Brick works set unfired hollow clay blocks on shelf cars before drying. By hand this is heavy work, and the soft blocks mark easily. A builder of clay-plant lines needs a three-head gantry loader that grips three groups on a grouping table and sets them on the shelves. Six a year will go into existing halls.

The hall is dusty and damp, and works two shifts behind a fence. No group may fall and nothing may sink when power or air fails. A building column beside the line may take sideways push. The maker has a machine-building shop that cuts, forms, welds, machines, casts and coats, in house or nearby, and the usual suppliers of drives, pneumatics and rubber.

| Need | Target or limit |
|---|---|
| Load | 3 groups of 150 kg |
| Group (given) | 4 rows of 3 blocks, 940 wide, 792 along the rows, 230 mm high |
| Row length | up to 35 mm short; one row 12 mm shorter still |
| Hold at friction 0.5 | 2 x weight with even rows; 1.4 x for the short row |
| Pressure on clay | 0.06 N/mm² |
| Group pitch (given) | table 1,420, shelf 1,120 mm |
| Turn | each group, 0 or 90° |
| Reach | 3,900 mm along, 1,500 across |
| Underside of group | set at 800 to 2,000 mm, carried at 2,250 |
| Speed along, across, lift | 0.85, 0.4, 0.35 m/s |
| Supply | 400 V, 11 kW rated drive power; air 6 bar |
| Space | 10.5 x 4.7 m, 7.0 m high |
| Building column's face (given) | 2,673 mm from the centre line |
| Loaded car, enters endwise | 2,700 wide, 2,250 mm high |
| Site access | pieces to 8 m, lifts to 1,500 kg |
| Build cost | €110,000 without control cabinet |

The designer's answer:

**What has to move**

1. *Masses.* My budget, to be confirmed by weighing, is 1,400 kg for the lift with its three heads, 910 for the cross carriage and 790 for the bridge. With 450 kg of clay, the lift carries 1,850 kg, the carriage moves 2,760 and the bridge 3,550.

2. *A gantry, not a robot.* A robot would have to swing three heads and their clay from a base that stands beside or in the car's path. One that takes single groups needs three cycles. A portal with travel, cross and lift axes leaves the floor free.

**A portal that a loaded car can enter**

3. *Open ends.* Braces down to the floor would stop the car. The end frames are trusses instead, with their underside at 2,512 mm. The feet leave 3,150 mm between them. Six legs carry two runways 3,600 apart, and a tie reaches the building column.

4. *Trussed runways.* With the carriage at its near end, one runway carries 790/2 + 2,760 x 2,720/3,600 = 2,480 kg, or 12.2 kN a wheel. The runway beam alone, two 190.5 mm channels back to back, would sag 6 mm over the 4,800 bay (FL³/48EI, I = 21.4 million mm⁴). It would also make a weak corner with the leg. An 820 deep truss under it cures both. Its chords see 14.6 kN m / 0.718 m = 20 kN, about 11 N/mm².

5. *A splice in the second bay.* A runway in one piece would exceed 8 m. Cut there, the longest piece is 7.06 m.

**Driving straight in clay dust**

6. *Racks for travel.* Driven wheels can skid on dusty rail, and the two sides can then creep apart. One shaft across the bridge turns a pinion on a rack at each runway. The 2.2 kW gearmotor gives 14.7 x 7.5 x 0.88 / 0.048 = 2.0 kN, so 0.56 m/s² before rolling resistance, and 0.95 m/s. Only one rail guides: its wheels have 40 mm treads on the 38.1 rail, and the others 54.

7. *Racks across too.* The cross pinions' pitch circle equals the 160 mm wheel tread, so both roll on one shaft. The 1.1 kW motor gives 1.85 kN and 0.475 m/s. Taken as one point load, the carriage bends each girder to about 50 N/mm².

**Lifting 1.8 tonnes on 11 kW**

8. *Rigid columns.* Ropes would let the heads swing. Two 76.2 mm chromed columns slide in bronze bushes in the carriage, 470 apart. The 7 m hall has room for them to rise, so no telescope is needed. A play of 0.27 mm, in the bushes' bores and seats together, lets the lowered jaws move 0.27 x 3,300/470 = 1.9 mm each way.

9. *Air balance, not counterweights.* A counterweight of 1,400 kg would bring the bridge to 4,950 kg and 2.2 kJ at full speed, against 2.26 kJ in a pair of shock absorbers. Four 100 mm cylinders on a closed 100 l receiver pull 10 kN at the top and 17 kN at the bottom, and use up no air.

10. *A drive sized to do without that air.* The loaded lift weighs 18.15 kN, or 1,361 N m on the 150 mm pinions. At a ratio of 29 the 7.5 kW gearmotor would give just that. At 31 it gives 1,455 N m, and its spring brake 3,100.

**Turning and closing up three groups**

11. *Each head turns.* A turning frame, 3,820 long over its heads, would hit the runway trusses. Each head hangs from a slewing ring with an air actuator. Its jaw corners sweep a 669 mm radius, so two heads need 1,337 mm: they turn at the 1,420 pitch, before they close up.

12. *Two pitches, so air cylinders.* The outer heads slide 300 mm on profile rails between the ends of a cylinder. Servo axes would buy middle positions that nobody needs; the cost aim decides this.

**Holding soft, uneven rows**

13. *Sprung pads.* A rigid jaw would miss a row that is 12 mm short. Each row has its own rocking rubber-faced pad at each end, on two springs with 12 mm of travel. One 100 mm cylinder pulls the jaws together with 4.4 kN, and a pinion between two racks keeps them centred. I allow for bush friction and count on 3.3 kN: 825 N a pad. The short row then gets 587 N and needs 368.

14. *Failure.* Pilot check valves trap the clamp air. Spring brakes hold the three main axes. But trapped air leaks, and in a long outage a group could drop on whoever comes to clear the line. So each clamp cylinder has a spring-applied rod lock on its nose, which holds 5.0 kN against the cylinder's 4.4. If the rod gives 0.5 mm as the lock bites, each sprung pad loses only 13 N of its 825. Each lock has its own valve. With a group in the jaws it opens only when the clamp reports 5.5 bar, since on leaked-out air a short row would fall. The lock reaches under the jaw pinion, where a 6.4 mm washer would put the bolt head 1 mm into it; the 3.2 mm washer leaves 2.2 mm.

**Six a year: how it is made**

- Frames: S235 tube, channel and bar, sawn; S235 plate, laser-cut, some of it tapped. Most is MAG welded and painted. Six machines don't repay casting patterns.
- Thin tube can't hold a thread, so tapped pads are welded on.
- Rails: S355 flat bar. Saddles, head plates and rail seats: milled after welding.
- Wheels and pinions: 42CrMo4, turned; the pinions are hobbed, and those of the main axes hardened.
- Columns and guide rods: shaft steel, hard chromed. Column bushes: phosphor bronze, turned.
- Pad carriers: 6061, sawn, milled and hard anodised. Pad facings: die-cut rubber.
- Bought: gearmotors, racks, keyed shafting, sealed bearings, profile rails, slewing rings, cylinders, rod locks, valves, shock absorbers, receiver.

**Cables and hoses**

Power, signals and air rise up one middle leg. Energy chains lead to the bridge, the carriage and the lift's crossbar, and a conduit goes down to the valve island on the lift beam. A loom with a free loop reaches each outer head.

**Assembly and service**

1. Anchor the legs. Lower in the trusses, then bolt the splices and end frames.
2. Weld on the rails; fit racks and shock absorbers.
3. Hoist the bridge, then the carriage. Fit the blocks and hooks that stop them lifting.
4. Build the lift into the carriage up there, since together they would weigh 2,300 kg.
5. Tighten the column guides only now, on the columns, with the lift at the top.
6. Hang the head frame; lay cables; set throttles and switches.
7. To change the lift drive, let the balance air out and rest the crossbar on its rubber rings.

**Check against the brief**

- Load, 3 x 150 kg: met with balance air, at 18.15 - 10 = 8.2 of the drive's 19.4 kN. Without it, not shown: 1,455 against 1,361 N m leaves 7% or about 125 kg, less bush friction, which the weighing has to confirm; a ratio of 32 would still give 0.36 m/s.
- Row length: met; the jaws close 40 mm in all, and need 35 for the rows and 3 for a short one's neighbours.
- Hold: not shown. At 6 bar it is 3,300/1,472 = 2.2 x, short row 1.6 x; but the lift may rise at 5.5, with 2.05 and 1.41 x for 2 and 1.4, so that pressure must go up. To be tested, as all rest on the bush friction.
- Pressure: met. Without friction and with one short row, a pad has at most 1,200 N on 26,000 mm², 0.046 N/mm².
- Pitch and turn: met, in the order of decision 11.
- Reach: met, 4,380 and 1,740 mm between final switches.
- Underside: met, 686 to 2,316 mm.
- Speeds: met, 0.95, 0.475 and 0.37 m/s.
- Supply: met, 10.8 kW of motors; 6 bar.
- Space: met. Length 9.55 m; 2.10 m from the centre line to the widest moving bracket; height 6.33 m with the lift at its stop. From the tie's end, at 2,673, to the far feet it is 4.698 m wide, which leaves anchoring 2 mm, so the far base plates must be trimmed.
- Car: met, 3,150 x 2,512 mm; the jaws clear it by 66 mm with the lift up.
- Site access: 7.06 m met; heaviest lift about 910 kg, to be weighed.
- Power or air failure: not met in a long outage. Brakes hold the main axes, and rod locks the clamps, 5.0 against 4.4 kN, however far the trapped air leaks. But a short row falls once drying has shrunk it by 2.9 mm, 0.4% of its length (0.3 mm if gripped at 5.5 bar, which 0.5 mm of give in the lock would already use up), and clay shrinks by more than that. This stays open: the pads need softer, longer springs, or each head a catch under its group. Still to be tested: the locks on the machine, and how long a short row hangs in them as it dries.
- Dust, damp, two shifts: not shown. The jaws' bushes still need wipers, and the life of bushes, racks and welds has to be worked out.
- Cost: not costed, which has to be done before release. Sawn and laser-cut steel, bought racks and air-driven heads serve it.

Weak spots: without balance air the lift motor has only 7% of continuous reserve, and accelerates on its short-term torque. The lift has no buffers, so its final switches open 45 mm early and the brake must stop it in that distance. Its way from 0.37 m/s, with switching time and rotor, is still to be calculated; if it is longer, the cams must move inward. Lowered heads hang on long columns and will sway if the carriage moves, so long moves are made with the lift up. The rod locks can't follow clay that shrinks as it dries: a short row's pads, at 587 N, have 2 x (587 - 510)/53 = 2.9 mm before they stand on their screws and let go. In an outage, therefore, nobody goes under hanging groups until stands have been pushed beneath them from the side.

design.py (build123d, millimetres) builds the pieces and their assembly, and ends with product, the parts list, where each made piece names the folder of its shop programs. Its other words: bodies: what moves as one, the first standing still; joins: how the copies of a body hold; joints: a tree, each at 0 in the pose drawn; stops: copies that meet at the end of a range; couples: gears, screws, belts and cables; springs: their two ends; cables: drawn only; order: each copy with the way it comes from, and how far; show: about six seconds of the product at work; stands: false if it is held, hung or bolted down; mounted: what a wall, door or bench holds; yearly: how many are made in a year; spec: the ratings, loads, sizes and flows of such a product; drives: what moves each axis; tools: tool points with their payload; tolerances: datums, sizes and fits that matter, by piece. Part 1 of 5:

FILE: design.py
import math

from build123d import *

# Three-head gantry loader for green clay blocks: travel, cross, lift, spread, turn and clamp.

# ---------------------------------------------------------------- stock
T5, T6, T8, T10, T13, T16, T19 = 4.76, 6.35, 7.94, 9.53, 12.7, 15.88, 19.05  # plate
THIN, WALL = 3.175, 4.76  # tube walls
SLIP = 0.05  # play of a hub on its shaft of bright bar
SKIM, PILOT_DEEP = 1, 2  # milled after welding: off a seat, and into the recess that centres a slewing ring
VENT = 7  # hole in each tube that welding closes
PITCH = {5: 0.8, 6: 1, 8: 1.25, 10: 1.5, 12: 1.75, 16: 2, 20: 2.5, 24: 3}  # ISO 261
CLEAR = {5: 5.5, 6: 6.6, 8: 9, 10: 11, 12: 13.5, 16: 17.5, 20: 22, 24: 26}  # ISO 273

# ---------------------------------------------------------------- portal
GAUGE = 3600  # between the two runways
BAY = 4800
BACK_BAY = 4300
POST_X = (0, -BAY, -BAY - BACK_BAY)
SPLICE_X = -BAY - BACK_BAY / 2
POST, CHORD = 203.2, 101.6
LEG_TOP, TRUSS_TOP = 2700, 3520
RISE = TRUSS_TOP - LEG_TOP - 2 * CHORD
FOOT, ANCHORS = 450, 350  # holes for four M24 floor anchors
LEG_SPREAD = 316  # between a leg's two columns
BATTEN_Z = (800, 1785)
LEG_PLATE = (420, 820)
POST_BOTTOM = LEG_TOP - LEG_PLATE[1]
LEG_BOLTS = [(x, 60 + 178 * row) for row in range(5) for x in (-76, 76)]  # from the post's lower end
POST_SLEEVE = (23.812, THIN)  # round each leg bolt, so that it doesn't crush the post
DIAGONALS, DIAGONAL_ANGLE = 6, 45
BACK_DIAGONAL, BACK_DIAGONALS, BACK_ANGLE = (76.2, 177.8), 4, 57
BACK_CHORD = BACK_BAY / 2 - POST / 2 - T10
SPLICE = (290, 840)
SPLICE_NOTCH = 10  # off both upper corners, since the bridge's hangers pass over them
SPLICE_BOLTS = [(x, z) for x in (-124, 124) for z in (50, 420, 790)]
END_CHORD = GAUGE - POST - 2 * T10
END_PLATE, END_PLATE_UP, END_CHORD_UP = (228, 1000), 540, 683  # heights from the post's lower end
END_BOLTS = [(x, z) for x in (-60, 60) for z in (1295, 1505)]
BACKING = (160, 1270, 1530)  # tapped plate inside each end post: width, lower and upper edge
RUNWAY, RUNWAY_TOP = 190.5, TRUSS_TOP + 190.5
END_GIRDER = 76.2
GIRDER_BOLTS, KEY_HOLE = [(55, -45), (55, 45)], 22
RAIL = (38.1, 25.4)
TIE_X, TIE, TIE_LENGTH = -4000, 50.8, 860  # brace to the building
STOP, STOP_RIB, STOP_FOOT = (88.9, 92), 70, (100, 25, 100)  # the foot's width, and its length ahead of the plate and behind it
# At full speed the loaded bridge has 1.7 kJ and the carriage 0.32: a pair of shock absorbers takes 2.26, and a pair of buffers 0.5.
DAMPER = dict(thread=45, body=145, out=101, rod=12.5, button=35)
DAMPER_NUT, DAMPER_UP, DAMPER_SET = (55, 9.5), 54, 112
BUFFER, BUFFER_UP, CROSS_STOP = (70, 70), 72, (88.9, 110)
TRAY, CROSS_TRAY_Y = (127, 50.8), (-1250, 1560)
# A cam ahead of each end slows its drive to creep speed, and is longer than the way that this takes at rated force: 840 on the travel.
CAM, TRAVEL_CAM, CAM_PAST, SWITCH_GAP = (25.4, 19.05, 300), 900, 25, 8
FINAL_CAM, FINAL_AHEAD = 100, 10  # so far ahead of each end a second switch meets a cam of its own, and opens the safety circuit
LIFT_FINAL_AHEAD = 45  # the lift has no buffers, so its brake must stop it ahead of the rubber rings

# ---------------------------------------------------------------- wheels
WHEEL, FLANGE, TREAD = 160, 178, 40
FLOAT_TREAD = 54  # one rail guides; the wheels on the other take up the gauge's error
BEARING = (35, 72, 17)  # 6207
TRUCK = 177.8
SPACER = (TRUCK - 2 * T13 - 2 * BEARING[2]) / 3  # the last of an axle's three is faced to suit its welded box
WHEEL_WIDTH = 2 * BEARING[2] + SPACER
WHEEL_SEAT, SPACER_RING = BEARING[1] - 0.02, (44.45, BEARING[0] + 0.3)
SEAT_FLOAT = 0.8  # one seat is so much deeper than its ring, so that the axle's nut never clamps through the balls
HOOD_STIFFENER = 60  # behind the face that meets the buffer
CHEEK_LENGTH, CHEEK_LOW, CHEEK_HIGH, CHEEK_CUT, WHEEL_IN = 210, -67, 116, 85, 95
CENTRE_HOLE = (5.2, 4.5)  # 60 degrees
AXLE_HEAD, AXLE_BODY, AXLE_RELIEF, AXLE_THREAD = (50, 5), 173, 4.7, 35

# ---------------------------------------------------------------- bridge
BRIDGE_X = -2685
TRAVEL = (-4160, 240)
TRUCK_HALF = 1820
WHEEL_Z = RUNWAY_TOP + RAIL[1] + WHEEL / 2
TRUCK_Z = WHEEL_Z + 25
BRIDGE_HALF = TRUCK_HALF + CHEEK_LENGTH
GIRDER_X, GIRDER, GIRDER_LOW = 1765, 177.8, 3530
GIRDER_TOP = GIRDER_LOW + GIRDER
GIRDER_HALF = GAUGE / 2 - TRUCK / 2 - T19 - T16
HANGER, HANGER_LOW = (220, 403), 3522
HANGER_RIB = (25, 205)  # over the girder's web, since the truck's load stands 116 outside the hanger: its width at the top, and height
HANGER_BOLTS = [(x, z) for x in (-75, 75) for z in (-48, 48)]  # about the truck's middle
HOLD_DOWN, SETTING = 1.4, 3  # gap between a flange and what reaches under it, and the oversize of the holes that set it
KEEPER, KEEPER_BOLTS, KEEPER_Z = (38.1, 150), 100, RUNWAY_TOP - WALL - HOLD_DOWN - 38.1 / 2
CHAIN_ARM_X, CHAIN_ARM_UP = -1980, 15
CROSS_RAIL = RAIL  # the wheels' flanges pass 16 above the foot of its welds
SHAFT, LIFT_SHAFT = 38.1, 60.325  # bought as keyed shafting, since they are longer than the mill's table
KEY, KEY_PLAY, GRUB = {SHAFT: 9.525, LIFT_SHAFT: 15.875}, (0.02, 0.15), {SHAFT: 8, LIFT_SHAFT: 10}  # square keys, ASME B17.1; set screws
TRAVEL_GEAR = dict(module=4, teeth=24, face=38, hub=70, hub_length=36, bore=SHAFT + SLIP, shaft=SHAFT, key=70)
TRAVEL_RACK, TRAVEL_RACK_BOLTS, RACK_SEAT = 40, 10, (T13, 31.75)
RACK_PLAY, RACK_HOLE = 0.6, 12  # for the rail's rise and fall; the rack is set to it in its holes
TRAVEL_RACK_LENGTH = TRAVEL[1] - TRAVEL[0] + 200
TRAVEL_Z = 3560
SHELF_Y, SHELF = 1560, (310, 90)

# gearboxes: foot height, length, width, top, motor offset; their hollow shafts: bore, hub, key; motors: flange, body, length
# Each is shimmed into line with its shaft; the shims are left out
TRAVEL_DRIVE = dict(foot=103, length=206, width=130, top=135, offset=90, shaft=SHAFT, hub=70, key=120, flange=230, body=196, motor=370)
# The cross drive's encoder sits behind its gearbox, on the worm's second shaft end, so that the motor clears the runway with the buffers shut
CROSS_DRIVE = dict(foot=103, length=206, width=130, top=142, offset=97, shaft=SHAFT, hub=70, key=120, flange=160, body=176, motor=300, worm_encoder=True)
LIFT_DRIVE = dict(length=300, width=200, top=180, offset=70, shaft=LIFT_SHAFT, hub=100, key=180, flange=260, body=258, motor=540)
TRAVEL_X = GIRDER_X + GIRDER / 2 + T13 + TRAVEL_DRIVE["foot"]

# pillow blocks UCP208-24 and UCP212-38
BLOCK = dict(height=49.2, length=184, width=54, bolts=137, hole=17, foot=18, top=98, body=35, short=19, long=30.2, grub=8, rim=51.8, bore=SHAFT)
LIFT_BLOCK = dict(height=69.8, length=241, width=70, bolts=184, hole=20, foot=25, top=138, body=45, short=25.4, long=39.7, grub=10, rim=75.6, bore=LIFT_SHAFT)
GRUB_ANGLES = (30, 150)
OUTPUT_PLAY, OUTPUT_HUB = 6.2, 32

# ---------------------------------------------------------------- carriage
CARRIAGE_Y = 480
CROSS = (-1400, 360)
CROSS_Z = GIRDER_TOP + CROSS_RAIL[1] + WHEEL / 2
CROSS_SHAFT_Y = -270
CROSS_BLOCK_X, CROSS_SHAFT_HALF = (1646, 1834), 1865  # a pillow block on each side of each driven wheel
# Its pitch circle is the wheel's tread, so both roll on one shaft; one key runs through both.
CROSS_GEAR = dict(module=2.5, teeth=64, face=25, hub=70, hub_length=24, bore=SHAFT + SLIP, shaft=SHAFT, key=120)
CROSS_RACK, CROSS_RACK_BOLTS, CROSS_RACK_HOLE, CROSS_RACK_SEAT = 25, 8, (10, 3), (T13, 20.637)
COUPLING, COUPLING_X = dict(flange=120, thick=12, hub=70, length=86, bolts=95, key=40), 160
JOIST, JOIST_X = (50.8, 101.6), (190, 600, 890, 1150, *CROSS_BLOCK_X)
CARRIAGE_TOP = CROSS_Z + BLOCK["height"] + T19 + JOIST[1]
BEAM, BEAM_HALF, CARRIAGE_HALF = (76.2, 177.8), 1860, 460
CARRIAGE_INSIDE = CARRIAGE_HALF - BEAM[0]
BEAM_Z = CARRIAGE_TOP - BEAM[1] / 2
SEAT_Z = CROSS_Z + CROSS_DRIVE["foot"]
DECK_X, DECK_Y, LIFT_BLOCK_X = (560, 1660), (-140, 230), 650
DECK_TOP = CARRIAGE_TOP + T16
HOOK_X, BOLT_PAD, PAD_BOLTS = 1605, (110, 60), 60
STRIKER, STRIKER_LOW = (160, 150), CROSS_Z + CHEEK_LOW
SWITCH_X, CROSS_SWITCH_Z = GIRDER_X + 58, GIRDER_TOP + CAM[1] + SWITCH_GAP

# ---------------------------------------------------------------- lift
COLUMN, COLUMN_X, COLUMN_LENGTH = 76.2, 1015, 2482
GUIDE, GUIDE_BORE, GUIDE_LENGTH = 114.3, 88.9, 275
# Each guide has its own four screws, in oversize holes: they are tightened last, on the columns, with the lift hanging at the top.
GUIDE_FLANGE, GUIDE_BOLTS = 180, (140, 104)
# Each bush is crowned on both sides of a narrow land, and lies loose in its seat, under a circlip: it tilts a quarter of a degree to follow its column.
BUSH, BUSH_CROWN, BUSH_LAND, BUSH_PLAY, WIPER = (100, 70), 500, 6, (0.06, 0.4), (101.6, 8)
CIRCLIP = dict(groove=103.5, slot=3.15, thick=3, wide=8.4, gap=12, down=22)  # DIN 472
NIPPLE_DOWN = 15
STOP_RING, STOP_RINGS = 20, 4  # one ends the way up; the crossbar comes down on a stack, and rests there, with the air let out, while the drive is changed
SOCKET, SOCKET_FLANGE, SOCKET_PCD, SOCKET_PIN = (108, 70), (170, 16), 142, 45
LIFT_GEAR = dict(module=5, teeth=30, face=45, hub=100, hub_length=45, bore=LIFT_SHAFT + SLIP, shaft=LIFT_SHAFT, key=90)
LIFT_RACK, RACK_X, RACK_BOLTS, RACK_HOLE_Y = 45, 735, (25, 65), -6
LIFT_SHAFT_Y = LIFT_RACK / 2 - LIFT_GEAR["module"] + LIFT_GEAR["module"] * LIFT_GEAR["teeth"] / 2
LIFT_SHAFT_Z = DECK_TOP + LIFT_BLOCK["height"]
LIFT_DRIVE["foot"] = LIFT_SHAFT_Z - SEAT_Z - T16
ROLLER = (52, 24)  # track roller KR52
BALANCE_X = (1268, 1480)
LIFT_BEAM, LIFT_HALF, LIFT_TOP = (177.8, 152.4), 1560, 3520
PAD_X, PAD_TOP = (680, 1540), LIFT_TOP + T19
CROSSBAR = (76.2, 25.4)
CROSSBAR_Z = PAD_TOP + COLUMN_LENGTH
LIFT = (DECK_TOP + T13 + GUIDE_LENGTH + STOP_RINGS * STOP_RING - CROSSBAR_Z, CARRIAGE_TOP - T13 - GUIDE_LENGTH - PAD_TOP - SOCKET[1] - STOP_RING)
CONDUIT, CONDUIT_WALL, CONDUIT_X, CONDUIT_Y, CONDUIT_LOW = 44.45, 2, 490, -115, 3300
CHAIN_POST, CHAIN_POST_X = (57.15, 220), -500
ARM_END = CHAIN_ARM_X - CHAIN_POST[1]
DROP, DROP_X, DROP_FOOT, DROP_BOLTS = 127, 720, 230, 180

# air cylinders, ISO 15552
CYLINDER_100 = dict(bore=100, side=112, cap=48, dead=138, holes=89, screw=10, collar=55, nose=38, rod=25, out=51, thread=20, tip=40, port=20.96, port_pitch=1.814, hose=12)
CYLINDER_50 = dict(bore=50, side=65, cap=33, dead=106, holes=46.5, screw=8, collar=40, nose=26.8, rod=20, out=37, thread=16, tip=32, port=13.16, port_pitch=1.337, hose=8)
PORT_DEEP, FITTING = 10, 20
BALANCE_STROKE, SPREAD, CLAMP_STROKE = 1750, 300, 150
BALANCE_PORT = {**CYLINDER_100, "hose": 16}
ROD_IN, TIP_HOLE = 19, 22  # a rod's thread fills its plate; a hole behind that keeps it from bottoming
ROD_LOCK, LOCK_PORT = 130, (25, 85)  # on each clamp cylinder's nose: its length, and its hose's place above the rod and ahead of the cylinder

# ---------------------------------------------------------------- head frame
FRAME_BEAM, FRAME_HALF, FRAME_WIDTH, FRAME_TOP = (76.2, 101.6), 1745, 450, 3105
FRAME_Y = (FRAME_WIDTH - FRAME_BEAM[0]) / 2
FRAME_LOW = FRAME_TOP - FRAME_BEAM[1]
HEAD_PITCH = 1420
GUIDE_RAIL = dict(length=760, width=28, height=26, waist=20.5, pitch=80, total=45, gap=6, block=60, steel=70, caps=97.4, holes=40)  # size 30
GUIDE_RAIL_X, BLOCK_X, RAIL_SEAT, SADDLE_BLOCK = HEAD_PITCH - SPREAD / 2, 160, (44.45, T16), 57.15
SADDLE, SADDLE_TOP, SADDLE_STRIP = (400, 450), FRAME_LOW - T13 - GUIDE_RAIL["total"], 73  # its top is that of the two milled strips
SADDLE_BACK = SADDLE_TOP + SKIM
SPREAD_Z, SPREAD_LUG_X = 3045, 185
COUPLER, COUPLER_BACK = (45, 70), 10  # floating, so that the lug puts no side load on the rod; its jam nut lies behind it
SPREAD_SHOULDER = CYLINDER_50["out"] + SPREAD
SPREAD_FACE = HEAD_PITCH - SPREAD_LUG_X - COUPLER[1] - COUPLER_BACK - SPREAD_SHOULDER
HOSE_LUG_X, HOSE_CLAMP_X, HOSE_CLAMP, HOSE_CLAMP_BOLTS = 440, 740, (45, 70, 44.5), 52
RING = dict(outer=250, inner=120, track=185, height=40, step=5, outer_pcd=220, inner_pcd=150, screws=6, sunk=15)
ACTUATOR_BOLTS, DRIVE_SQUARE, SPIGOT, PILOT_PLAY = (70, 150), 27, (70, 3), 0.08  # ISO 5211 square and spigot
# Meter-out throttles hold the turn to 45 degrees a second. A loaded head then arrives with 18 J, and its actuator adds 12:
# two shock absorbers of 41 J take that, and are screwed in or out to set 0 and 90 degrees.
TURN_LUG, TURN_LUG_X = (44, 30), 170
ABSORBER, ABSORBER_BLOCK, ABSORBER_OUT = (20, 75), (31.75, 25), 14

# ---------------------------------------------------------------- heads
HEAD_TOP = SADDLE_BACK - T13 - RING["height"] + 2 * PILOT_DEEP
HEAD_HALF, HEAD_SIDE = (392, 440), (50.8, 63.5)
WEB_X, WEB_LOW = 202, 2655
JAW, JAW_LOW, JAW_FACE = (980, 330), 2295, 455
JAW_TOP, JAW_TUBE, JAW_TUBE_LENGTH = JAW_LOW + JAW[1], 76.2, 900
JAW_BACK = JAW_FACE - T8 - JAW_TUBE
JAW_SLIT = (260, 8, 45)
JAWS = (-20, 55)  # they grip rows down to 40 shorter than drawn
# Each row of blocks has a rocking pad at each end, on two springs of 26.4 N/mm: 510 N as it leaves its screws' heads, 825 N as drawn,
# 1140 N on the bar. A row needs 370 N at a friction of 0.5, so one that is 15 shorter than the other three still hangs.
PAD, PAD_FACING, PADS = (190, 139.7), 10, 4
PAD_BAR, PAD_SCREW, PAD_SCREW_PITCH, PAD_FLOOR, PAD_HOLE = (T16, T19, 865), (10, 20), 130, 8, (10.5, 18)
PAD_SPRING, PAD_SPRING_PITCH, PAD_POCKET = dict(wire=4.5, outer=42, active_coils=3, free_length=53), 76, (44, 15.5)
PAD_GIVE = (PAD_SCREW[1] - PAD_FLOOR) / 2
PAD_SPRING_FITTED = T16 + PAD_GIVE + PAD_POCKET[1]
ROD, ROD_X, ROD_Z = 38.1, 355, 2695
ROD_GROUND = ROD - 0.06  # before it is chromed, so that it runs in the pressed bushes
SLEEVE, SLEEVE_FLANGE, SLEEVE_PCD, SLEEVE_BUSH = (58, 190), (100, 13), 80, (44.45, 38.1)  # each flange is shimmed square to its rod; the shims are left out
EAR = (JAW_TUBE_LENGTH - 2 * ROD_X, 135)
SLEEVE_FACE = JAW_BACK + T16 + SLEEVE_FLANGE[1]
COLLAR = (57.15, 19.05)
WING_Y = SLEEVE_FACE - SLEEVE[1] + JAWS[0] - COLLAR[1]
SKIRT, SKIRT_X, SKIRT_LOW = (720, 125), 484, 2435
CLAMP_Z, CLAMP_BOLTS = JAW_TOP - JAW_TUBE / 2, 160
# With one jaw blocked the cylinder's whole 4.7 kN goes through each mesh, and twice that into the pinion's stud.
PINION_BUSH, STUD_SPIGOT, GEAR_BRIDGE = (38, 30, 30), 25, 70
JAW_GEAR = dict(module=2.5, teeth=28, face=25, hub=52, hub_length=5, bore=PINION_BUSH[0])
JAW_RACK, JAW_RACK_LENGTH, JAW_RACK_END, JAW_RACK_BOLTS = 25, 540, 440, (15, 53)
RISER = (38.1, 31.75, 63.5)
GEAR_PIN, PIN_PLAY = (16, 30), 0.5  # one behind each rack keeps it in mesh
LOAD = (940, 2 * (JAW_FACE - T8 - T16 - PAD_GIVE - T19 - PAD_FACING), 230)
PAD_Z = JAW_LOW + LOAD[2] / 2

# ---------------------------------------------------------------- electrics and air
BOX, BOX_LUGS = (200, 130, 80), 224
SWITCH, SWITCH_HOLES = (40, 60, 40), ((0, 28), (0, 50))
ISLAND, ISLAND_X, ISLAND_LUGS = (410, 100, 70), -130, 434
RECEIVER, RECEIVER_X, RECEIVER_FEET, REGULATOR = (360, 1100), 1180, 1160, (60, 120, 70)
AIR_UNIT_Z, EXHAUST_Z, CONNECTOR_Z, LEG_BOX_Z, STOP_BUTTON_Z, UNIT_LUGS = 350, 650, 950, 1250, 1550, 100
CONNECTOR, EXHAUST_VALVE, VENT_VALVE, VENT_VALVE_X = (180, 60, 80), (150, 90, 80), (40, 50, 60), -300
UNIT_PAD, EARTH_X, EARTH_LUG = (290, 40), 135, (12, 24, 3)
BRIDGE_BOX_X, CARRIAGE_BOX_X = -1400, -1000
CHAIN, LIFT_CHAIN = 64, 50  # energy chains, drawn round and without their end links, which pivot on the lift's
CHAIN_BRACKET, CHAIN_FOOT_X = (38.1, 150), 470  # one tows the travel chain, one the cross chain, and one holds the lift chain's foot
TRAVEL_SWITCH = Vector(-BRIDGE_HALF - T13 - SWITCH[2] / 2, (TRUCK - GAUGE - SWITCH[0]) / 2, RUNWAY_TOP + CAM[1] + SWITCH_GAP)  # the middle of its sensing face
TRAVEL_FINAL = Vector(TRAVEL_SWITCH.X, -GAUGE - TRAVEL_SWITCH.Y, TRAVEL_SWITCH.Z)  # on the rail's other side
LIFT_SWITCH_Y, LIFT_FINAL_X = (centre + CONDUIT / 2 + CAM[1] + SWITCH_GAP for centre in (CONDUIT_Y, CONDUIT_X))

X, Y, Z = Vector(1, 0, 0), Vector(0, 1, 0), Vector(0, 0, 1)
UP = (Align.CENTER, Align.CENTER, Align.MIN)
BOTH = (-1, 1)


# ================================================================ features
def grid(dx, dy, x=0, y=0):
    return [(x + i * dx / 2, y + j * dy / 2) for i in BOTH for j in BOTH]


def circle_of(diameter, count, start=0):
    turns = [math.radians(start + 360 * k / count) for k in range(count)]
    return [(diameter / 2 * math.cos(a), diameter / 2 * math.sin(a)) for a in turns]


def drill(diameter, depth, way, points):
    """Holes from each point along the way, in the piece being built."""
    with Locations(*[Plane(point, z_dir=way).location for point in points]):
        Cylinder(diameter / 2, depth, align=UP, mode=Mode.SUBTRACT)


def tap(size, depth, way, points):
    """Blind threads, with the core hole three pitches deeper."""
    drill(size, depth, way, points)
    drill(size - PITCH[size], depth + 3 * PITCH[size], way, points)


def holes(diameter, points):
    """Round holes in the sketch being drawn."""
    with Locations(*points):
        Circle(diameter / 2, mode=Mode.SUBTRACT)


def plate(thickness, outline, *patterns):
    """A flat piece: outline is (x0, x1, y0, y1) or a list of corners; each pattern is (diameter, centres)."""
    with BuildPart() as part:
        with BuildSketch():
            if isinstance(outline, tuple):
                x0, x1, y0, y1 = outline
                with Locations(((x0 + x1) / 2, (y0 + y1) / 2)):
                    Rectangle(x1 - x0, y1 - y0)
            else:
                Polygon(*outline, align=None)
            for diameter, points in patterns:
                holes(diameter, points)
        extrude(amount=thickness, dir=Z)
    return part.part


def centred(width, height):
    return (-width / 2, width / 2, -height / 2, height / 2)


def standing(width, height):
    return (-width / 2, width / 2, 0, height)


def tube(width, height, wall, length, vent=True):
    """Rectangular hollow section along z, with corners of twice its wall."""
    with BuildPart() as part:
        with BuildSketch():
            RectangleRounded(width, height, 2 * wall)
            RectangleRounded(width - 2 * wall, height - 2 * wall, wall, mode=Mode.SUBTRACT)
        extrude(amount=length)
        if vent:
            drill(VENT, wall, X, [(-width / 2, 0, length / 2)])
    return part.part


def channel(back, flange, wall, length):
    with BuildPart() as part:
        with BuildSketch():
            Rectangle(back, flange, align=(Align.CENTER, Align.MIN))
            with Locations((0, wall)):
                Rectangle(back - 2 * wall, flange, align=(Align.CENTER, Align.MIN), mode=Mode.SUBTRACT)
        extrude(amount=length)
    return part.part


def bar(width, height, length):
    with BuildPart() as part:
        Box(width, height, length, align=UP)
    return part.part


def turned(*profile):
    """A piece revolved about z from its (diameter, z) corners."""
    with BuildPart() as part:
        with BuildSketch(Plane.XZ):
            Polygon(*[(d / 2, z) for d, z in profile], align=None)
        revolve(axis=Axis.Z)
    return part.part


def ring(outer, inner, length):
    return turned((inner, 0), (outer, 0), (outer, length), (inner, length))


def diagonal(width, depth, angle):
    length, slope = RISE / math.sin(math.radians(angle)), math.tan(math.radians(90 - angle))
    with BuildPart() as part:
        with Locations((0, 0, -length)):
            add(tube(width, depth, THIN, 2 * length))
        for end in BOTH:
            split(bisect_by=Plane((0, 0, end * length / 2), z_dir=(end * slope, 0, -end)))
    return part.part


def key_floor(shaft):
    """From the axis to the floor of the shaft's keyseat."""
    return (math.sqrt(shaft**2 - KEY[shaft] ** 2) - KEY[shaft]) / 2


def keyway_size(shaft):
    """A hub's keyway: its depth from the axis, and its width."""
    return key_floor(shaft) + KEY[shaft] + KEY_PLAY[1], KEY[shaft] + KEY_PLAY[0]


def keyway(shaft, start, end):
    """On +x, in the hub being built."""
    with Locations((0, 0, start)):
        Box(*keyway_size(shaft), end - start, align=(Align.MIN, Align.CENTER, Align.MIN), mode=Mode.SUBTRACT)


def hub_screws(shaft, z):
    """Where a hub's two set screws bear, one on the key and one on the shaft, and their ways out."""
    return [(Vector(key_floor(shaft) + KEY[shaft], 0, z), X), (Vector(0, shaft / 2, z), Y)]


def hub_holes(shaft, hub, z):
    for _, way in hub_screws(shaft, z):
        drill(GRUB[shaft], hub / 2, way, [z * Z])


def hub_bore(bore, start, end):
    """With a lead-in at each end, in the hub being built."""
    add(turned((0, start), (bore + 2, start), (bore, start + 1), (bore, end - 1), (bore + 2, end), (0, end)), mode=Mode.SUBTRACT)


BACKLASH, HUB_FILLET = 0.2, 2


def pinion(module, teeth, face, hub, hub_length, bore, shaft=None, key=None):
    """Involute spur pinion, 20 degrees, with a tooth on +x and its hub toward +z."""
    pitch, pressure = module * teeth / 2, math.radians(20)
    base, root, tip = pitch * math.cos(pressure), pitch - 1.25 * module, pitch + module
    start = max(base, root + 0.45 * module)

    def flank(radius, side, tooth):
        rolled = math.acos(min(base / radius, 1))
        half = (math.pi * module / 2 - BACKLASH) / (2 * pitch) + math.tan(pressure) - pressure - math.tan(rolled) + rolled
        turn = 2 * math.pi * tooth / teeth + side * half
        return radius * math.cos(turn), radius * math.sin(turn)

    with BuildPart() as part:
        with BuildSketch() as teeth_sketch:
            with BuildLine():
                for k in range(teeth):
                    for side in BOTH:
                        Line(flank(root, side, k), flank(start, side, k))
                        Spline(*[flank(start + (tip - start) * f, side, k) for f in (0, 0.1, 0.35, 0.65, 1)])
                    RadiusArc(flank(tip, -1, k), flank(tip, 1, k), -tip)
                    RadiusArc(flank(root, 1, k), flank(root, -1, k + 1), -root)
            make_face()
            fillet([corner for corner in teeth_sketch.vertices() if Vector(corner).length < root + 0.01], 0.42 * module)
        extrude(amount=face, dir=Z)
        length = face + hub_length
        Cylinder(hub / 2, length, align=UP)
        fillet([edge for edge in part.edges().group_by(Axis.Z)[2] if (edge @ 0 - face * Z).length < hub / 2 + 0.01], HUB_FILLET)
        hub_bore(bore, 0, length)
        if key:
            keyway(shaft, 0, length)
            hub_holes(shaft, hub, face + hub_length / 2)
    return part.part


def pitch_radius(gear):
    return gear["module"] * gear["teeth"] / 2


def rack(module, size, length, gap_at):
    """Square rack along z with its teeth toward +y; one gap lies at z = gap_at."""
    step, slope = math.pi * module, math.tan(math.radians(20))
    top, floor = size / 2, size / 2 - 2.25 * module
    wide, narrow = step / 4 + module * slope, step / 4 - 1.25 * module * slope
    gaps = [z for k in range(int(length / step) + 1) if wide < (z := gap_at % step + k * step) < length - wide]
    teeth = [corner for z in gaps for corner in ((top, z - wide), (floor, z - narrow), (floor, z + narrow), (top, z + wide))]
    with BuildPart() as part:
        with BuildSketch(Plane.YZ):
            Polygon((-top, 0), (top, 0), *teeth, (top, length), (-top, length), align=None)
        extrude(amount=size / 2, both=True)
    return part.part


# ================================================================ portal
def make_base_plate():
    return plate(T19, centred(FOOT, FOOT), (CLEAR[24], grid(ANCHORS, ANCHORS)))


LEG_LENGTH = LEG_TOP - T19 - T5


def make_leg_column():
    return tube(CHORD, POST, THIN, LEG_LENGTH)


def make_unit_pad():  # under each box, since a tube's wall is too thin to tap
    return plate(T10, centred(*UNIT_PAD), (6, [(side * lugs / 2, 0) for lugs in (BOX_LUGS, UNIT_LUGS) for side in BOTH] + [(EARTH_X, 0)]))


def make_leg_batten():
    return tube(POST, CHORD, THIN, LEG_SPREAD - CHORD)


def make_leg_cap():
    return plate(T5, centred(CHORD, POST))


def make_leg_plate():
    return plate(T10, standing(*LEG_PLATE), (CLEAR[16], LEG_BOLTS))


def make_middle_post():
    with BuildPart() as part:
        add(tube(POST, POST, WALL, TRUSS_TOP - POST_BOTTOM, vent=False))
        drill(24, POST, Y, [(x, -POST / 2, z) for x, z in LEG_BOLTS])
    return part.part


def make_end_post():
    with BuildPart() as part:
        add(make_middle_post())
        drill(CLEAR[12], WALL, -Y, [(x, POST / 2, z) for x, z in END_BOLTS])
    return part.part


def make_post_sleeve():
    outer, wall = POST_SLEEVE
    return ring(outer, outer - 2 * wall, POST)


def make_backing_plate():
    width, low, high = BACKING
    return plate(T13, (-width / 2, width / 2, low, high), (12, END_BOLTS))


def make_chord():
    return tube(POST, CHORD, THIN, BAY - POST)


def make_back_chord():
    return tube(POST, CHORD, THIN, BACK_CHORD)


def make_end_chord():
    return tube(POST, CHORD, THIN, END_CHORD)


def make_diagonal():
    return diagonal(CHORD, POST, DIAGONAL_ANGLE)


def make_back_diagonal():
    return diagonal(*BACK_DIAGONAL, BACK_ANGLE)


def make_splice_plate():
    width, height = SPLICE
    right = [(width / 2, 0), (width / 2, height - SPLICE_NOTCH), (POST / 2, height - SPLICE_NOTCH), (POST / 2, height)]
    return plate(T10, right + [(-x, y) for x, y in right[::-1]], (CLEAR[16], SPLICE_BOLTS))


def make_end_plate():
    width, height = END_PLATE
    return plate(T10, (-width / 2, width / 2, END_PLATE_UP, END_PLATE_UP + height), (CLEAR[16], LEG_BOLTS[-4:]), (CLEAR[12], END_BOLTS))


def make_runway_channel():
    return channel(RUNWAY, POST / 2, WALL, BAY)


def make_back_runway_channel():
    return channel(RUNWAY, POST / 2, WALL, (BACK_BAY + POST) / 2)


def make_runway_end():
    return plate(T10, centred(POST, RUNWAY), (10, GIRDER_BOLTS))


END_GIRDER_HALF = (GAUGE + POST) / 2 - T5


def make_end_girder():
    with BuildPart() as part:
        add(tube(END_GIRDER, RUNWAY, WALL, 2 * END_GIRDER_HALF, vent=False))
        spots = [(z, END_GIRDER_HALF + side * (GAUGE / 2 - y)) for side in BOTH for y, z in GIRDER_BOLTS]
        drill(CLEAR[10], WALL, X, [(-END_GIRDER / 2, *spot) for spot in spots])
        drill(KEY_HOLE, WALL, -X, [(END_GIRDER / 2, *spot) for spot in spots])
    return part.part


def make_end_girder_cap():
    with BuildPart() as part:
        with BuildSketch():
            RectangleRounded(END_GIRDER, RUNWAY, 2 * WALL)
        extrude(amount=T5)
    return part.part


def make_building_tie():
    return tube(TIE, TIE, THIN, TIE_LENGTH)


def make_tie_plate():
    return plate(T8, centred(130, 130), (CLEAR[12], grid(94, 94)))


TRAVEL_ENDS = (BRIDGE_X - BRIDGE_HALF + TRAVEL[0], BRIDGE_X + BRIDGE_HALF + TRAVEL[1])
RAIL_LENGTH = (TRAVEL_ENDS[1] - TRAVEL_ENDS[0]) / 2


def make_runway_rail():
    return bar(*RAIL, RAIL_LENGTH)


def make_stop_foot():  # leads the stop's moment into the runway's web
    width, ahead, behind = STOP_FOOT
    return plate(T10, (-T13 - ahead, behind, -width / 2, width / 2))


def make_stop_plate():
    return plate(T13, standing(STOP[0], STOP[1] - T10), (DAMPER["thread"] + 1, [(0, DAMPER_UP - T10)]))


def make_stop_rib():
    high = STOP[1] - T10 - 8
    return plate(T10, [(0, 0), (STOP_RIB, 0), (STOP_RIB, 12), (12, high), (0, high)])


TRAVEL_RACK_X = BRIDGE_X + TRAVEL_X + sum(TRAVEL) / 2
TRAVEL_RACK_Z = TRAVEL_Z - pitch_radius(TRAVEL_GEAR) + TRAVEL_GEAR["module"] - RACK_PLAY - TRAVEL_RACK / 2
TRAVEL_RACK_Y = (GAUGE - POST) / 2 - T13 - TRAVEL_RACK / 2
TRAVEL_RACK_HOLES = [(k + 0.5) * TRAVEL_RACK_LENGTH / TRAVEL_RACK_BOLTS for k in range(TRAVEL_RACK_BOLTS)]
RACK_HOLE_DOWN = 5


def make_rack_seat():
    with BuildPart() as part:
        add(bar(*RACK_SEAT, TRAVEL_RACK_LENGTH))
        drill(10, T13, X, [(-T13 / 2, 0, z) for z in TRAVEL_RACK_HOLES])
    return part.part


def make_travel_rack():  # sold in shorter lengths, which are butted; drawn as one
    with BuildPart() as part:
        add(rack(TRAVEL_GEAR["module"], TRAVEL_RACK, TRAVEL_RACK_LENGTH, TRAVEL_RACK_LENGTH / 2 - sum(TRAVEL) / 2))
        drill(RACK_HOLE, TRAVEL_RACK, X, [(-TRAVEL_RACK / 2, -RACK_HOLE_DOWN, z) for z in TRAVEL_RACK_HOLES])
    return part.part


TRAY_X = (POST_X[2] - POST / 2, POST_X[1] - 200)


def make_travel_tray():
    return channel(*TRAY, THIN, TRAY_X[1] - TRAY_X[0])


def make_chain_bracket():
    return bar(CHAIN_BRACKET[0], T13, CHAIN_BRACKET[1])


def make_switch_cam():
    return bar(*CAM)


def make_travel_cam():
    return bar(*CAM[:2], TRAVEL_CAM)


def make_final_cam():
    return bar(*CAM[:2], FINAL_CAM)


# ================================================================ wheels
def make_cheek():
    corners = [(0, CHEEK_LOW), (CHEEK_LENGTH, CHEEK_LOW), (CHEEK_LENGTH, CHEEK_HIGH - CHEEK_CUT), (CHEEK_LENGTH - CHEEK_CUT, CHEEK_HIGH), (0, CHEEK_HIGH)]
    return plate(T13, corners, (BEARING[0] + 0.5, [(WHEEL_IN, 0)]))


HOOD_WIDTH, HOOD_RADIUS = TRUCK - 2 * T13, 8


def make_hood():
    inset = T6 * math.tan(math.radians(22.5))
    outside = [(0, CHEEK_HIGH), (CHEEK_LENGTH - CHEEK_CUT, CHEEK_HIGH), (CHEEK_LENGTH, CHEEK_HIGH - CHEEK_CUT), (CHEEK_LENGTH, CHEEK_LOW)]
    inside = [(0, CHEEK_HIGH - T6), (CHEEK_LENGTH - CHEEK_CUT - inset, CHEEK_HIGH - T6), (CHEEK_LENGTH - T6, CHEEK_HIGH - CHEEK_CUT - inset), (CHEEK_LENGTH - T6, CHEEK_LOW)]
    with BuildPart() as part:
        with BuildSketch():
            with BuildLine():
                FilletPolyline(*outside, radius=HOOD_RADIUS + T6)
                FilletPolyline(*inside, radius=HOOD_RADIUS)
                Line(outside[0], inside[0])
                Line(outside[-1], inside[-1])
            make_face()
        extrude(amount=HOOD_WIDTH / 2, both=True)
    return part.part


def make_hood_stiffener():
    return plate(T16, standing(HOOD_WIDTH, HOOD_STIFFENER))


def wheel_rim(tread):
    """The outside of a double-flanged wheel, as (diameter, z)."""
    side = (WHEEL_WIDTH - tread) / 2
    return [(FLANGE - 4, 0), (FLANGE, 2), (FLANGE, side), (WHEEL, side), (WHEEL, side + tread), (FLANGE, side + tread), (FLANGE, WHEEL_WIDTH - 2), (FLANGE - 4, WHEEL_WIDTH)]


WHEEL_BORE, DRIVE_WHEEL_BORE = 63, SHAFT - 0.05  # the driven wheels are shrunk on


def wheel(tread):
    def seat(deep):
        return [(WHEEL_SEAT + 2, 0), (WHEEL_SEAT, 1), (WHEEL_SEAT, deep), (WHEEL_BORE, deep)]

    return turned(*wheel_rim(tread), *[(d, WHEEL_WIDTH - z) for d, z in seat(BEARING[2] + SEAT_FLOAT)], *seat(BEARING[2])[::-1])


def drive_wheel(tread):
    with BuildPart() as part:
        add(turned((0, 0), *wheel_rim(tread), (0, WHEEL_WIDTH)))
        hub_bore(DRIVE_WHEEL_BORE, 0, WHEEL_WIDTH)
        keyway(SHAFT, 0, WHEEL_WIDTH)
    return part.part


def make_wheel():
    return wheel(TREAD)


def make_float_wheel():
    return wheel(FLOAT_TREAD)


def make_drive_wheel():
    return drive_wheel(TREAD)


def make_float_drive_wheel():
    return drive_wheel(FLOAT_TREAD)


AXLE = BEARING[0] - 0.02


def make_wheel_axle():
    head, high = AXLE_HEAD
    end = AXLE_BODY + AXLE_THREAD
    return turned((0, -high), (head - 2, -high), (head, 1 - high), (head, 0), (AXLE, 0), (AXLE, AXLE_BODY - 1), (AXLE - 2, AXLE_BODY), (20, AXLE_BODY), (20, AXLE_BODY + AXLE_RELIEF),
                  (24, AXLE_BODY + AXLE_RELIEF), (24, end - 2), (20, end), (CENTRE_HOLE[0], end), (0, end - CENTRE_HOLE[1]))


def make_wheel_spacer():
    return ring(*SPACER_RING, SPACER)


# ================================================================ bridge
TRUCK_LENGTH = TRUCK_HALF - T13 / 2


def make_truck_tube():
    return tube(TRUCK, TRUCK, WALL, TRUCK_LENGTH)


def make_switch_pad():
    return plate(T13, (-SWITCH[0] / 2, SWITCH[0] / 2, 15, SWITCH[1] + 2), (5, SWITCH_HOLES))


def make_truck_splice():
    return plate(T13, centred(TRUCK + 14, TRUCK + 12))


def make_truck_pad():
    return plate(T19, centred(HANGER[0], 150), (16, HANGER_BOLTS))


def make_girder_channel():
    return channel(GIRDER, GIRDER / 2, T6, 2 * GIRDER_HALF)


def make_hanger():
    bolts = [(x, TRUCK_Z - HANGER_LOW + z) for x, z in HANGER_BOLTS]
    return plate(T16, standing(*HANGER), (CLEAR[16], bolts), (12 + SETTING, [(side * KEEPER_BOLTS / 2, KEEPER_Z - HANGER_LOW) for side in BOTH]))


def make_keeper():
    size, length = KEEPER
    with BuildPart() as part:
        add(bar(size, size, length))
        drill(12, size, X, [(-size / 2, 0, (length + side * KEEPER_BOLTS) / 2) for side in BOTH])
    return part.part


CROSS_ENDS = (CARRIAGE_Y - CARRIAGE_HALF - T10 + CROSS[0], CARRIAGE_Y + CARRIAGE_HALF + CHEEK_LENGTH + CROSS[1])


def make_cross_rail():
    return bar(*CROSS_RAIL, CROSS_ENDS[1] - CROSS_ENDS[0])


def make_cross_stop_plate():
    return plate(T13, standing(*CROSS_STOP), (12, [(0, BUFFER_UP)]))


def make_hanger_rib():
    """At the girder's far end it backs the stop plate too."""
    (top, high), foot = HANGER_RIB, GIRDER_HALF - CROSS_ENDS[1] - BUFFER[1] - T13
    return plate(T13, [(0, 0), (foot, 0), (foot, CROSS_STOP[1]), (top, high), (0, high)])


CROSS_PINION_X = GIRDER_X - WHEEL_WIDTH / 2 - CROSS_GEAR["hub_length"] - CROSS_GEAR["face"]
CROSS_RACK_LENGTH = CROSS[1] - CROSS[0] + 160
CROSS_RACK_START = CARRIAGE_Y + CROSS_SHAFT_Y + (sum(CROSS) - CROSS_RACK_LENGTH) / 2
CROSS_RACK_Z = CROSS_Z - pitch_radius(CROSS_GEAR) + CROSS_GEAR["module"] - RACK_PLAY - CROSS_RACK / 2
CROSS_RACK_HOLES = [(k + 0.5) * CROSS_RACK_LENGTH / CROSS_RACK_BOLTS for k in range(CROSS_RACK_BOLTS)]


def make_cross_rack_seat():  # welded along its side toward the rail, and at its ends
    up = CROSS_RACK_Z - CROSS_RACK_HOLE[1] - GIRDER_TOP - CROSS_RACK_SEAT[1] / 2
    with BuildPart() as part:
        add(bar(*CROSS_RACK_SEAT, CROSS_RACK_LENGTH))
        drill(8, T13, X, [(-T13 / 2, up, z) for z in CROSS_RACK_HOLES])
    return part.part


def make_cross_rack():
    hole, down = CROSS_RACK_HOLE
    with BuildPart() as part:
        add(rack(CROSS_GEAR["module"], CROSS_RACK, CROSS_RACK_LENGTH, CARRIAGE_Y + CROSS_SHAFT_Y - CROSS_RACK_START))
        drill(hole, CROSS_RACK, X, [(-CROSS_RACK / 2, -down, z) for z in CROSS_RACK_HOLES])
    return part.part


def make_cross_tray():
    return channel(*TRAY, THIN, CROSS_TRAY_Y[1] - CROSS_TRAY_Y[0])


def make_bearing_shelf():
    length, width = SHELF
    return plate(T16, (T6, length, -width / 2, width / 2), (16, [(TRAVEL_X - GIRDER_X + side * BLOCK["bolts"] / 2, 0) for side in BOTH]))


def foot_holes(drive):
    return grid(drive["length"] - 56, drive["width"] + 48)


def make_gearbox_pad():
    return plate(T13, (-115, 115, TRAVEL_Z - 110 - GIRDER_LOW, GIRDER), (12, [(y, TRAVEL_Z - GIRDER_LOW + z) for z, y in foot_holes(TRAVEL_DRIVE)]))


def keyed_shaft(diameter, start, end):
    """Bright shafting along z, with its keyseat on +x from end to end."""
    with BuildPart() as part:
        add(turned((0, start), (diameter - 2, start), (diameter, start + 1), (diameter, end - 1), (diameter - 2, end), (0, end)))
        with Locations((key_floor(diameter), 0, start)):
            Box(KEY[diameter], KEY[diameter], end - start, align=(Align.MIN, Align.CENTER, Align.MIN), mode=Mode.SUBTRACT)
    return part.part


TRAVEL_PINION_Y = TRAVEL_RACK_Y + TRAVEL_GEAR["face"] / 2


def make_travel_shaft():
    return keyed_shaft(SHAFT, -TRAVEL_PINION_Y, TRAVEL_PINION_Y)


def make_travel_pinion():
    return pinion(**TRAVEL_GEAR)


# ================================================================ carriage
PAD_HOLES = [(side * PAD_BOLTS / 2, 0) for side in BOTH]


def make_carriage_beam():
    return tube(*BEAM, WALL, 2 * BEAM_HALF)


def make_bolt_pad():  # under each hook and each foot of the receiver
    return plate(T16, centred(*BOLT_PAD), (10, PAD_HOLES))


def make_beam_cap():
    with BuildPart() as part:
        with BuildSketch():
            RectangleRounded(*BEAM, 2 * WALL)
        extrude(amount=T5)
    return part.part


def make_joist():
    return tube(*JOIST, T6, 2 * CARRIAGE_INSIDE)


def make_bearing_pad():
    return plate(T19, centred(BLOCK["width"], BLOCK["length"]), (16, [(0, side * BLOCK["bolts"] / 2) for side in BOTH]))


def make_gearbox_seat():
    half = JOIST_X[0] - JOIST[0] / 2
    cross = [(x, CROSS_SHAFT_Y + y) for y, x in foot_holes(CROSS_DRIVE)]
    lift = [(x, LIFT_SHAFT_Y + y) for y, x in foot_holes(LIFT_DRIVE)]
    return plate(T16, (-half, half, -CARRIAGE_INSIDE, 260), (12, cross), (16, lift))


GUIDE_HOLES = grid(*GUIDE_BOLTS)


def make_deck():
    with BuildPart() as part:
        with BuildSketch():
            Polygon(*[(DECK_X[i], DECK_Y[j]) for i, j in ((0, 0), (1, 0), (1, 1), (0, 1))], align=None)
            with Locations((CONDUIT_X - SWITCH[0] / 2 - 5, LIFT_SWITCH_Y + 5)):
                Rectangle(DECK_X[0] - CONDUIT_X + SWITCH[0], SWITCH[1], align=(Align.MIN, Align.MIN))  # tongue for the limit switch
            with Locations((RACK_X, 50)):
                RectangleRounded(LIFT_RACK + 5, 180, 2, mode=Mode.SUBTRACT)
            holes(GUIDE_BORE, [(COLUMN_X, 0)])
            holes(12, grid(*GUIDE_BOLTS, COLUMN_X) + grid(*GUIDE_BOLTS[::-1], COLUMN_X))  # the upper guide stands square to the lower one
            holes(16, [(LIFT_BLOCK_X, LIFT_SHAFT_Y + side * LIFT_BLOCK["bolts"] / 2) for side in BOTH])
            holes(5, [spot for _, along in SWITCH_HOLES for spot in ((CONDUIT_X, LIFT_SWITCH_Y + along), (LIFT_FINAL_X + along, CONDUIT_Y))])
            for x in BALANCE_X:
                holes(CYLINDER_100["collar"] + 1, [(x, 0)])
                holes(CLEAR[10], grid(CYLINDER_100["holes"], CYLINDER_100["holes"], x))
        extrude(amount=T16, dir=Z)
    return part.part


def make_roller_bracket():
    return plate(T19, [(-45, 0), (45, 0), (45, 85), (25, 105), (-25, 105), (-45, 85)], (20.5, [(0, LIFT_BLOCK["height"])]))


def make_striker():
    return plate(T10, standing(*STRIKER), (5, [(side * (SWITCH_X - GIRDER_X), CROSS_SWITCH_Z - STRIKER_LOW + up) for side in BOTH for _, up in SWITCH_HOLES]))


def make_hook():
    """Reaches under the girder's top flange; drawn about its bolts."""
    under, edge = GIRDER_TOP - T6 - HOLD_DOWN - BEAM_Z, GIRDER_X - GIRDER / 2 - HOOK_X
    corners = [(-55, 30), (-55, -90), (0, under - 40), (edge + 35, under - 40), (edge + 35, under), (55, under), (55, 30)]
    return plate(T10, corners, (10 + SETTING, PAD_HOLES))


def make_cross_shaft():
    return keyed_shaft(SHAFT, -CROSS_SHAFT_HALF, COUPLING_X - 1)


def make_short_cross_shaft():
    return keyed_shaft(SHAFT, COUPLING_X + 1, CROSS_SHAFT_HALF)


def make_cross_pinion():
    return pinion(**CROSS_GEAR)


def make_lift_shaft():
    half = RACK_X + LIFT_GEAR["face"] / 2 + LIFT_GEAR["hub_length"]
    return keyed_shaft(LIFT_SHAFT, -half, half)


def make_lift_pinion():
    return pinion(**LIFT_GEAR)


def make_guide_flange():
    return plate(T13, centred(GUIDE_FLANGE, GUIDE_FLANGE), (GUIDE_BORE, [(0, 0)]), (12 + SETTING, GUIDE_HOLES))


BUSH_DOWN = CIRCLIP["down"] + CIRCLIP["slot"] + BUSH_PLAY[1] + BUSH[1]  # from the guide's end to the floor of its seat


def make_guide_tube():
    (wiper, high), seat, groove, near = WIPER, BUSH[0], CIRCLIP["groove"], CIRCLIP["down"]
    far = near + CIRCLIP["slot"]
    inside = [(wiper + 2, 0), (wiper, 1), (wiper, high), (seat, high), (seat, near), (groove, near), (groove, far), (seat, far), (seat, BUSH_DOWN), (GUIDE_BORE, BUSH_DOWN)]
    with BuildPart() as part:
        add(turned((GUIDE_BORE, 0), (GUIDE, 0), (GUIDE, GUIDE_LENGTH), *[(d, GUIDE_LENGTH - down) for d, down in inside]))
        drill(8, GUIDE / 2, -X, [(GUIDE / 2, 0, GUIDE_LENGTH - NIPPLE_DOWN)])
    return part.part


BUSH_OUTSIDE, BUSH_BORE = BUSH[0] - BUSH_PLAY[0], COLUMN + 0.25  # the column's chrome takes 0.04
BUSH_FLANK = (BUSH[1] - BUSH_LAND) / 2
BUSH_END = BUSH_OUTSIDE - 2 * (BUSH_CROWN - math.sqrt(BUSH_CROWN**2 - BUSH_FLANK**2))


def make_column_bush():
    length, bore, end = BUSH[1], BUSH_BORE / 2, BUSH_END / 2
    with BuildPart() as part:
        with BuildSketch(Plane.XZ):
            with BuildLine():
                Polyline((end, 0), (bore + 1, 0), (bore, 1), (bore, length - 1), (bore + 1, length), (end, length))
                land = Line((BUSH_OUTSIDE / 2, BUSH_FLANK), (BUSH_OUTSIDE / 2, length - BUSH_FLANK))
                TangentArc(land @ 1, (end, length), tangent=(0, 1))
                TangentArc(land @ 0, (end, 0), tangent=(0, -1))
            make_face()
        revolve(axis=Axis.Z)
    return part.part


def make_stop_ring():
    return ring(GUIDE, COLUMN + 2, STOP_RING)


# ================================================================ lift
TAB_HOLES = (CONDUIT_Y + 95, CONDUIT_Y + 130)

def make_lift_beam():
    width, height = LIFT_BEAM
    with BuildPart() as part:
        add(tube(width, height, T6, 2 * LIFT_HALF, vent=False))
        drill(6, T6, -Y, [(y, height / 2, LIFT_HALF + CONDUIT_X) for y in TAB_HOLES])
        drill(TIP_HOLE, T6, -Y, [(0, height / 2, LIFT_HALF + side * x) for side in BOTH for x in BALANCE_X])
        drill(6, T6, X, [(-width / 2, 0, LIFT_HALF + ISLAND_X + side * ISLAND_LUGS / 2) for side in BOTH])
    return part.part


def make_lift_beam_cap():
    with BuildPart() as part:
        with BuildSketch():
            RectangleRounded(*LIFT_BEAM, 2 * T6)
        extrude(amount=T5)
    return part.part


SOCKET_HOLES = circle_of(SOCKET_PCD, 4, 45)


def make_lift_pad():
    return plate(T19, (*PAD_X, -68, 68), (12, [(COLUMN_X + x, y) for x, y in SOCKET_HOLES]), (20, [(x, 0) for x in BALANCE_X]))


def make_rack_lug():
    return plate(T19, standing(60, 90), (12, [(0, z) for z in RACK_BOLTS]))


def make_drop_tube():
    return tube(DROP, DROP, T6, LIFT_TOP - LIFT_BEAM[1] - FRAME_TOP - 2 * T16)


def make_drop_foot():
    return plate(T16, centred(DROP_FOOT, DROP_FOOT), (CLEAR[16], grid(DROP_BOLTS, DROP_BOLTS)))


SOCKET_BORE = COLUMN + 0.1


def make_column_socket():
    (outer, high), (flange, thick) = SOCKET, SOCKET_FLANGE
    with BuildPart() as part:
        add(turned((SOCKET_BORE, 0), (flange, 0), (flange, thick - 1), (flange - 2, thick), (outer, thick), (outer, high - 1), (outer - 2, high), (SOCKET_BORE + 2, high), (SOCKET_BORE, high - 1)))
        drill(CLEAR[12], thick, Z, [(x, y, 0) for x, y in SOCKET_HOLES])
        drill(16.5, outer, Y, [(0, -outer / 2, SOCKET_PIN)])
    return part.part


def make_column():
    with BuildPart() as part:
        Cylinder(COLUMN / 2, COLUMN_LENGTH, align=UP)
        drill(16.5, COLUMN, Y, [(0, -COLUMN / 2, SOCKET_PIN)])
        tap(20, 35, -Z, [(0, 0, COLUMN_LENGTH)])
    return part.part


def make_lift_rack():
    with BuildPart() as part:
        add(rack(LIFT_GEAR["module"], LIFT_RACK, COLUMN_LENGTH, LIFT_SHAFT_Z - PAD_TOP))
        drill(CLEAR[12], LIFT_RACK, X, [(-LIFT_RACK / 2, RACK_HOLE_Y, z) for z in RACK_BOLTS])
        tap(16, 30, -Z, [(0, RACK_HOLE_Y, COLUMN_LENGTH)])
    return part.part


CROSSBAR_HALF = COLUMN_X + COLUMN / 2


def make_crossbar():
    width, thick = CROSSBAR
    with BuildPart() as part:
        add(bar(width, thick, 2 * CROSSBAR_HALF))
        drill(CLEAR[20], thick, -Y, [(0, thick / 2, CROSSBAR_HALF + side * COLUMN_X) for side in BOTH])
        drill(CLEAR[16], thick, -Y, [(RACK_HOLE_Y, thick / 2, CROSSBAR_HALF + side * RACK_X) for side in BOTH])
        tap(6, 12, -Y, [(y, thick / 2, CROSSBAR_HALF + CONDUIT_X) for y in TAB_HOLES])
    return part.part


def make_chain_post():
    return bar(CHAIN_POST[0], T13, CHAIN_POST[1])


CONDUIT_TOP = CROSSBAR_Z + CROSSBAR[1] + 12


def make_conduit():
    return ring(CONDUIT, CONDUIT - 2 * CONDUIT_WALL, CONDUIT_TOP - CONDUIT_LOW)


def make_conduit_tab():
    return plate(T6, (-15, 15, CONDUIT_Y + 19, TAB_HOLES[1] + 15), (CONDUIT, [(0, CONDUIT_Y)]), (CLEAR[6], [(0, y) for y in TAB_HOLES]))


# ================================================================ head frame
def make_frame_beam():
    return tube(*FRAME_BEAM, WALL, 2 * FRAME_HALF)


def make_frame_end():
    return plate(T10, centred(FRAME_WIDTH, FRAME_BEAM[1]))


def make_frame_plate():
    return plate(T16, centred(DROP_FOOT, FRAME_WIDTH - 40), (16, grid(DROP_BOLTS, DROP_BOLTS)))


RAIL_HOLES = [(k - 4.5) * GUIDE_RAIL["pitch"] for k in range(10)]


def make_rail_seat():
    """Both seats of a saddle are milled in one clamping after welding; each rail lies against the shoulder that this leaves."""
    (wide, high), length = RAIL_SEAT, GUIDE_RAIL["length"]
    with BuildPart() as part:
        add(bar(wide, high, length))
        with Locations((GUIDE_RAIL["width"] / 2, high / 2 - T13)):
            Box(wide, high, length, align=(Align.MAX, Align.MAX, Align.MIN), mode=Mode.SUBTRACT)
        drill(8, high, Y, [(0, -high / 2, length / 2 + x) for x in RAIL_HOLES])
    return part.part


BLOCK_HOLES = grid(GUIDE_RAIL["holes"], GUIDE_RAIL["holes"])


def make_saddle_block():  # holds the middle head, which doesn't slide; all four are faced after welding
    with BuildPart() as part:
        add(bar(SADDLE_BLOCK, SADDLE_BLOCK, FRAME_LOW - SADDLE_TOP))
        tap(8, 16, Z, [(x, y, 0) for x, y in BLOCK_HOLES])
    return part.part


def make_cylinder_plate():
    holes_at = grid(CYLINDER_50["holes"], CYLINDER_50["holes"])
    return plate(T10, (FRAME_BEAM[0] - FRAME_WIDTH / 2, FRAME_WIDTH / 2 - FRAME_BEAM[0], -36, 46), (CYLINDER_50["collar"] + 1, [(0, 0)]), (CLEAR[8], holes_at))


HOSE_LUG_HOLE, HOSE_LUG_BORE, LOOM = (30, -35), 36, 30


def make_hose_lug():
    return plate(T6, [(0, -75), (60, -75), (60, 0), (20, 75), (0, 75)], (HOSE_LUG_BORE, [HOSE_LUG_HOLE]))


CLAMP_PAD_HOLES = [(0, side * HOSE_CLAMP_BOLTS / 2) for side in BOTH]


def make_hose_clamp_pad():
    return plate(T6, centred(*HOSE_CLAMP[:2]), (6, CLAMP_PAD_HOLES))


SADDLE_HOLES = [(x + i, y + j) for x, y in grid(2 * BLOCK_X, 2 * FRAME_Y) for i, j in BLOCK_HOLES]
RING_OUTER_HOLES, RING_INNER_HOLES = circle_of(RING["outer_pcd"], RING["screws"], 30), circle_of(RING["inner_pcd"], RING["screws"])


OUTER_PILOT, INNER_PILOT = (RING["outer"] + PILOT_PLAY, RING["track"] - 1), (RING["track"] + PILOT_PLAY, RING["inner"] - 8)


def saddle_plate(bore):
    with BuildPart() as part:
        with BuildSketch():
            RectangleRounded(*SADDLE, 15)
            holes(bore, [(0, 0)])
            holes(CLEAR[8], SADDLE_HOLES)
            holes(CLEAR[10], RING_OUTER_HOLES)
            holes(10, grid(*ACTUATOR_BOLTS))
        extrude(amount=T13)
    return part.part


def make_saddle():
    """Milled after welding: two strips for the blocks on top; the ring's recess and the actuator's bore from below, in one clamping."""
    with BuildPart() as part:
        add(saddle_plate(SPIGOT[0] + PILOT_PLAY))
        with Locations(*[(0, side * (SADDLE[1] - SADDLE_STRIP) / 2, T13) for side in BOTH]):
            Box(SADDLE[0], SADDLE_STRIP, 2 * SKIM, mode=Mode.SUBTRACT)
        add(ring(*OUTER_PILOT, PILOT_DEEP), mode=Mode.SUBTRACT)
    return part.part


def make_spread_lug():
    high = SPREAD_Z - SADDLE_BACK
    return plate(T13, [(-50, 0), (50, 0), (25, high + 25), (-25, high + 25)], (CLEAR[16], [(0, high)]))


def make_absorber_block():
    size, length = ABSORBER_BLOCK
    with BuildPart() as part:
        add(bar(size, size, length))
        drill(ABSORBER[0], length, Z, [(0, 0, 0)])
    return part.part


# ================================================================ heads
def make_turn_lug():
    return plate(T13, standing(*TURN_LUG))


HOLDING_HOLES = [(0, side * 120) for side in BOTH]  # for the mill
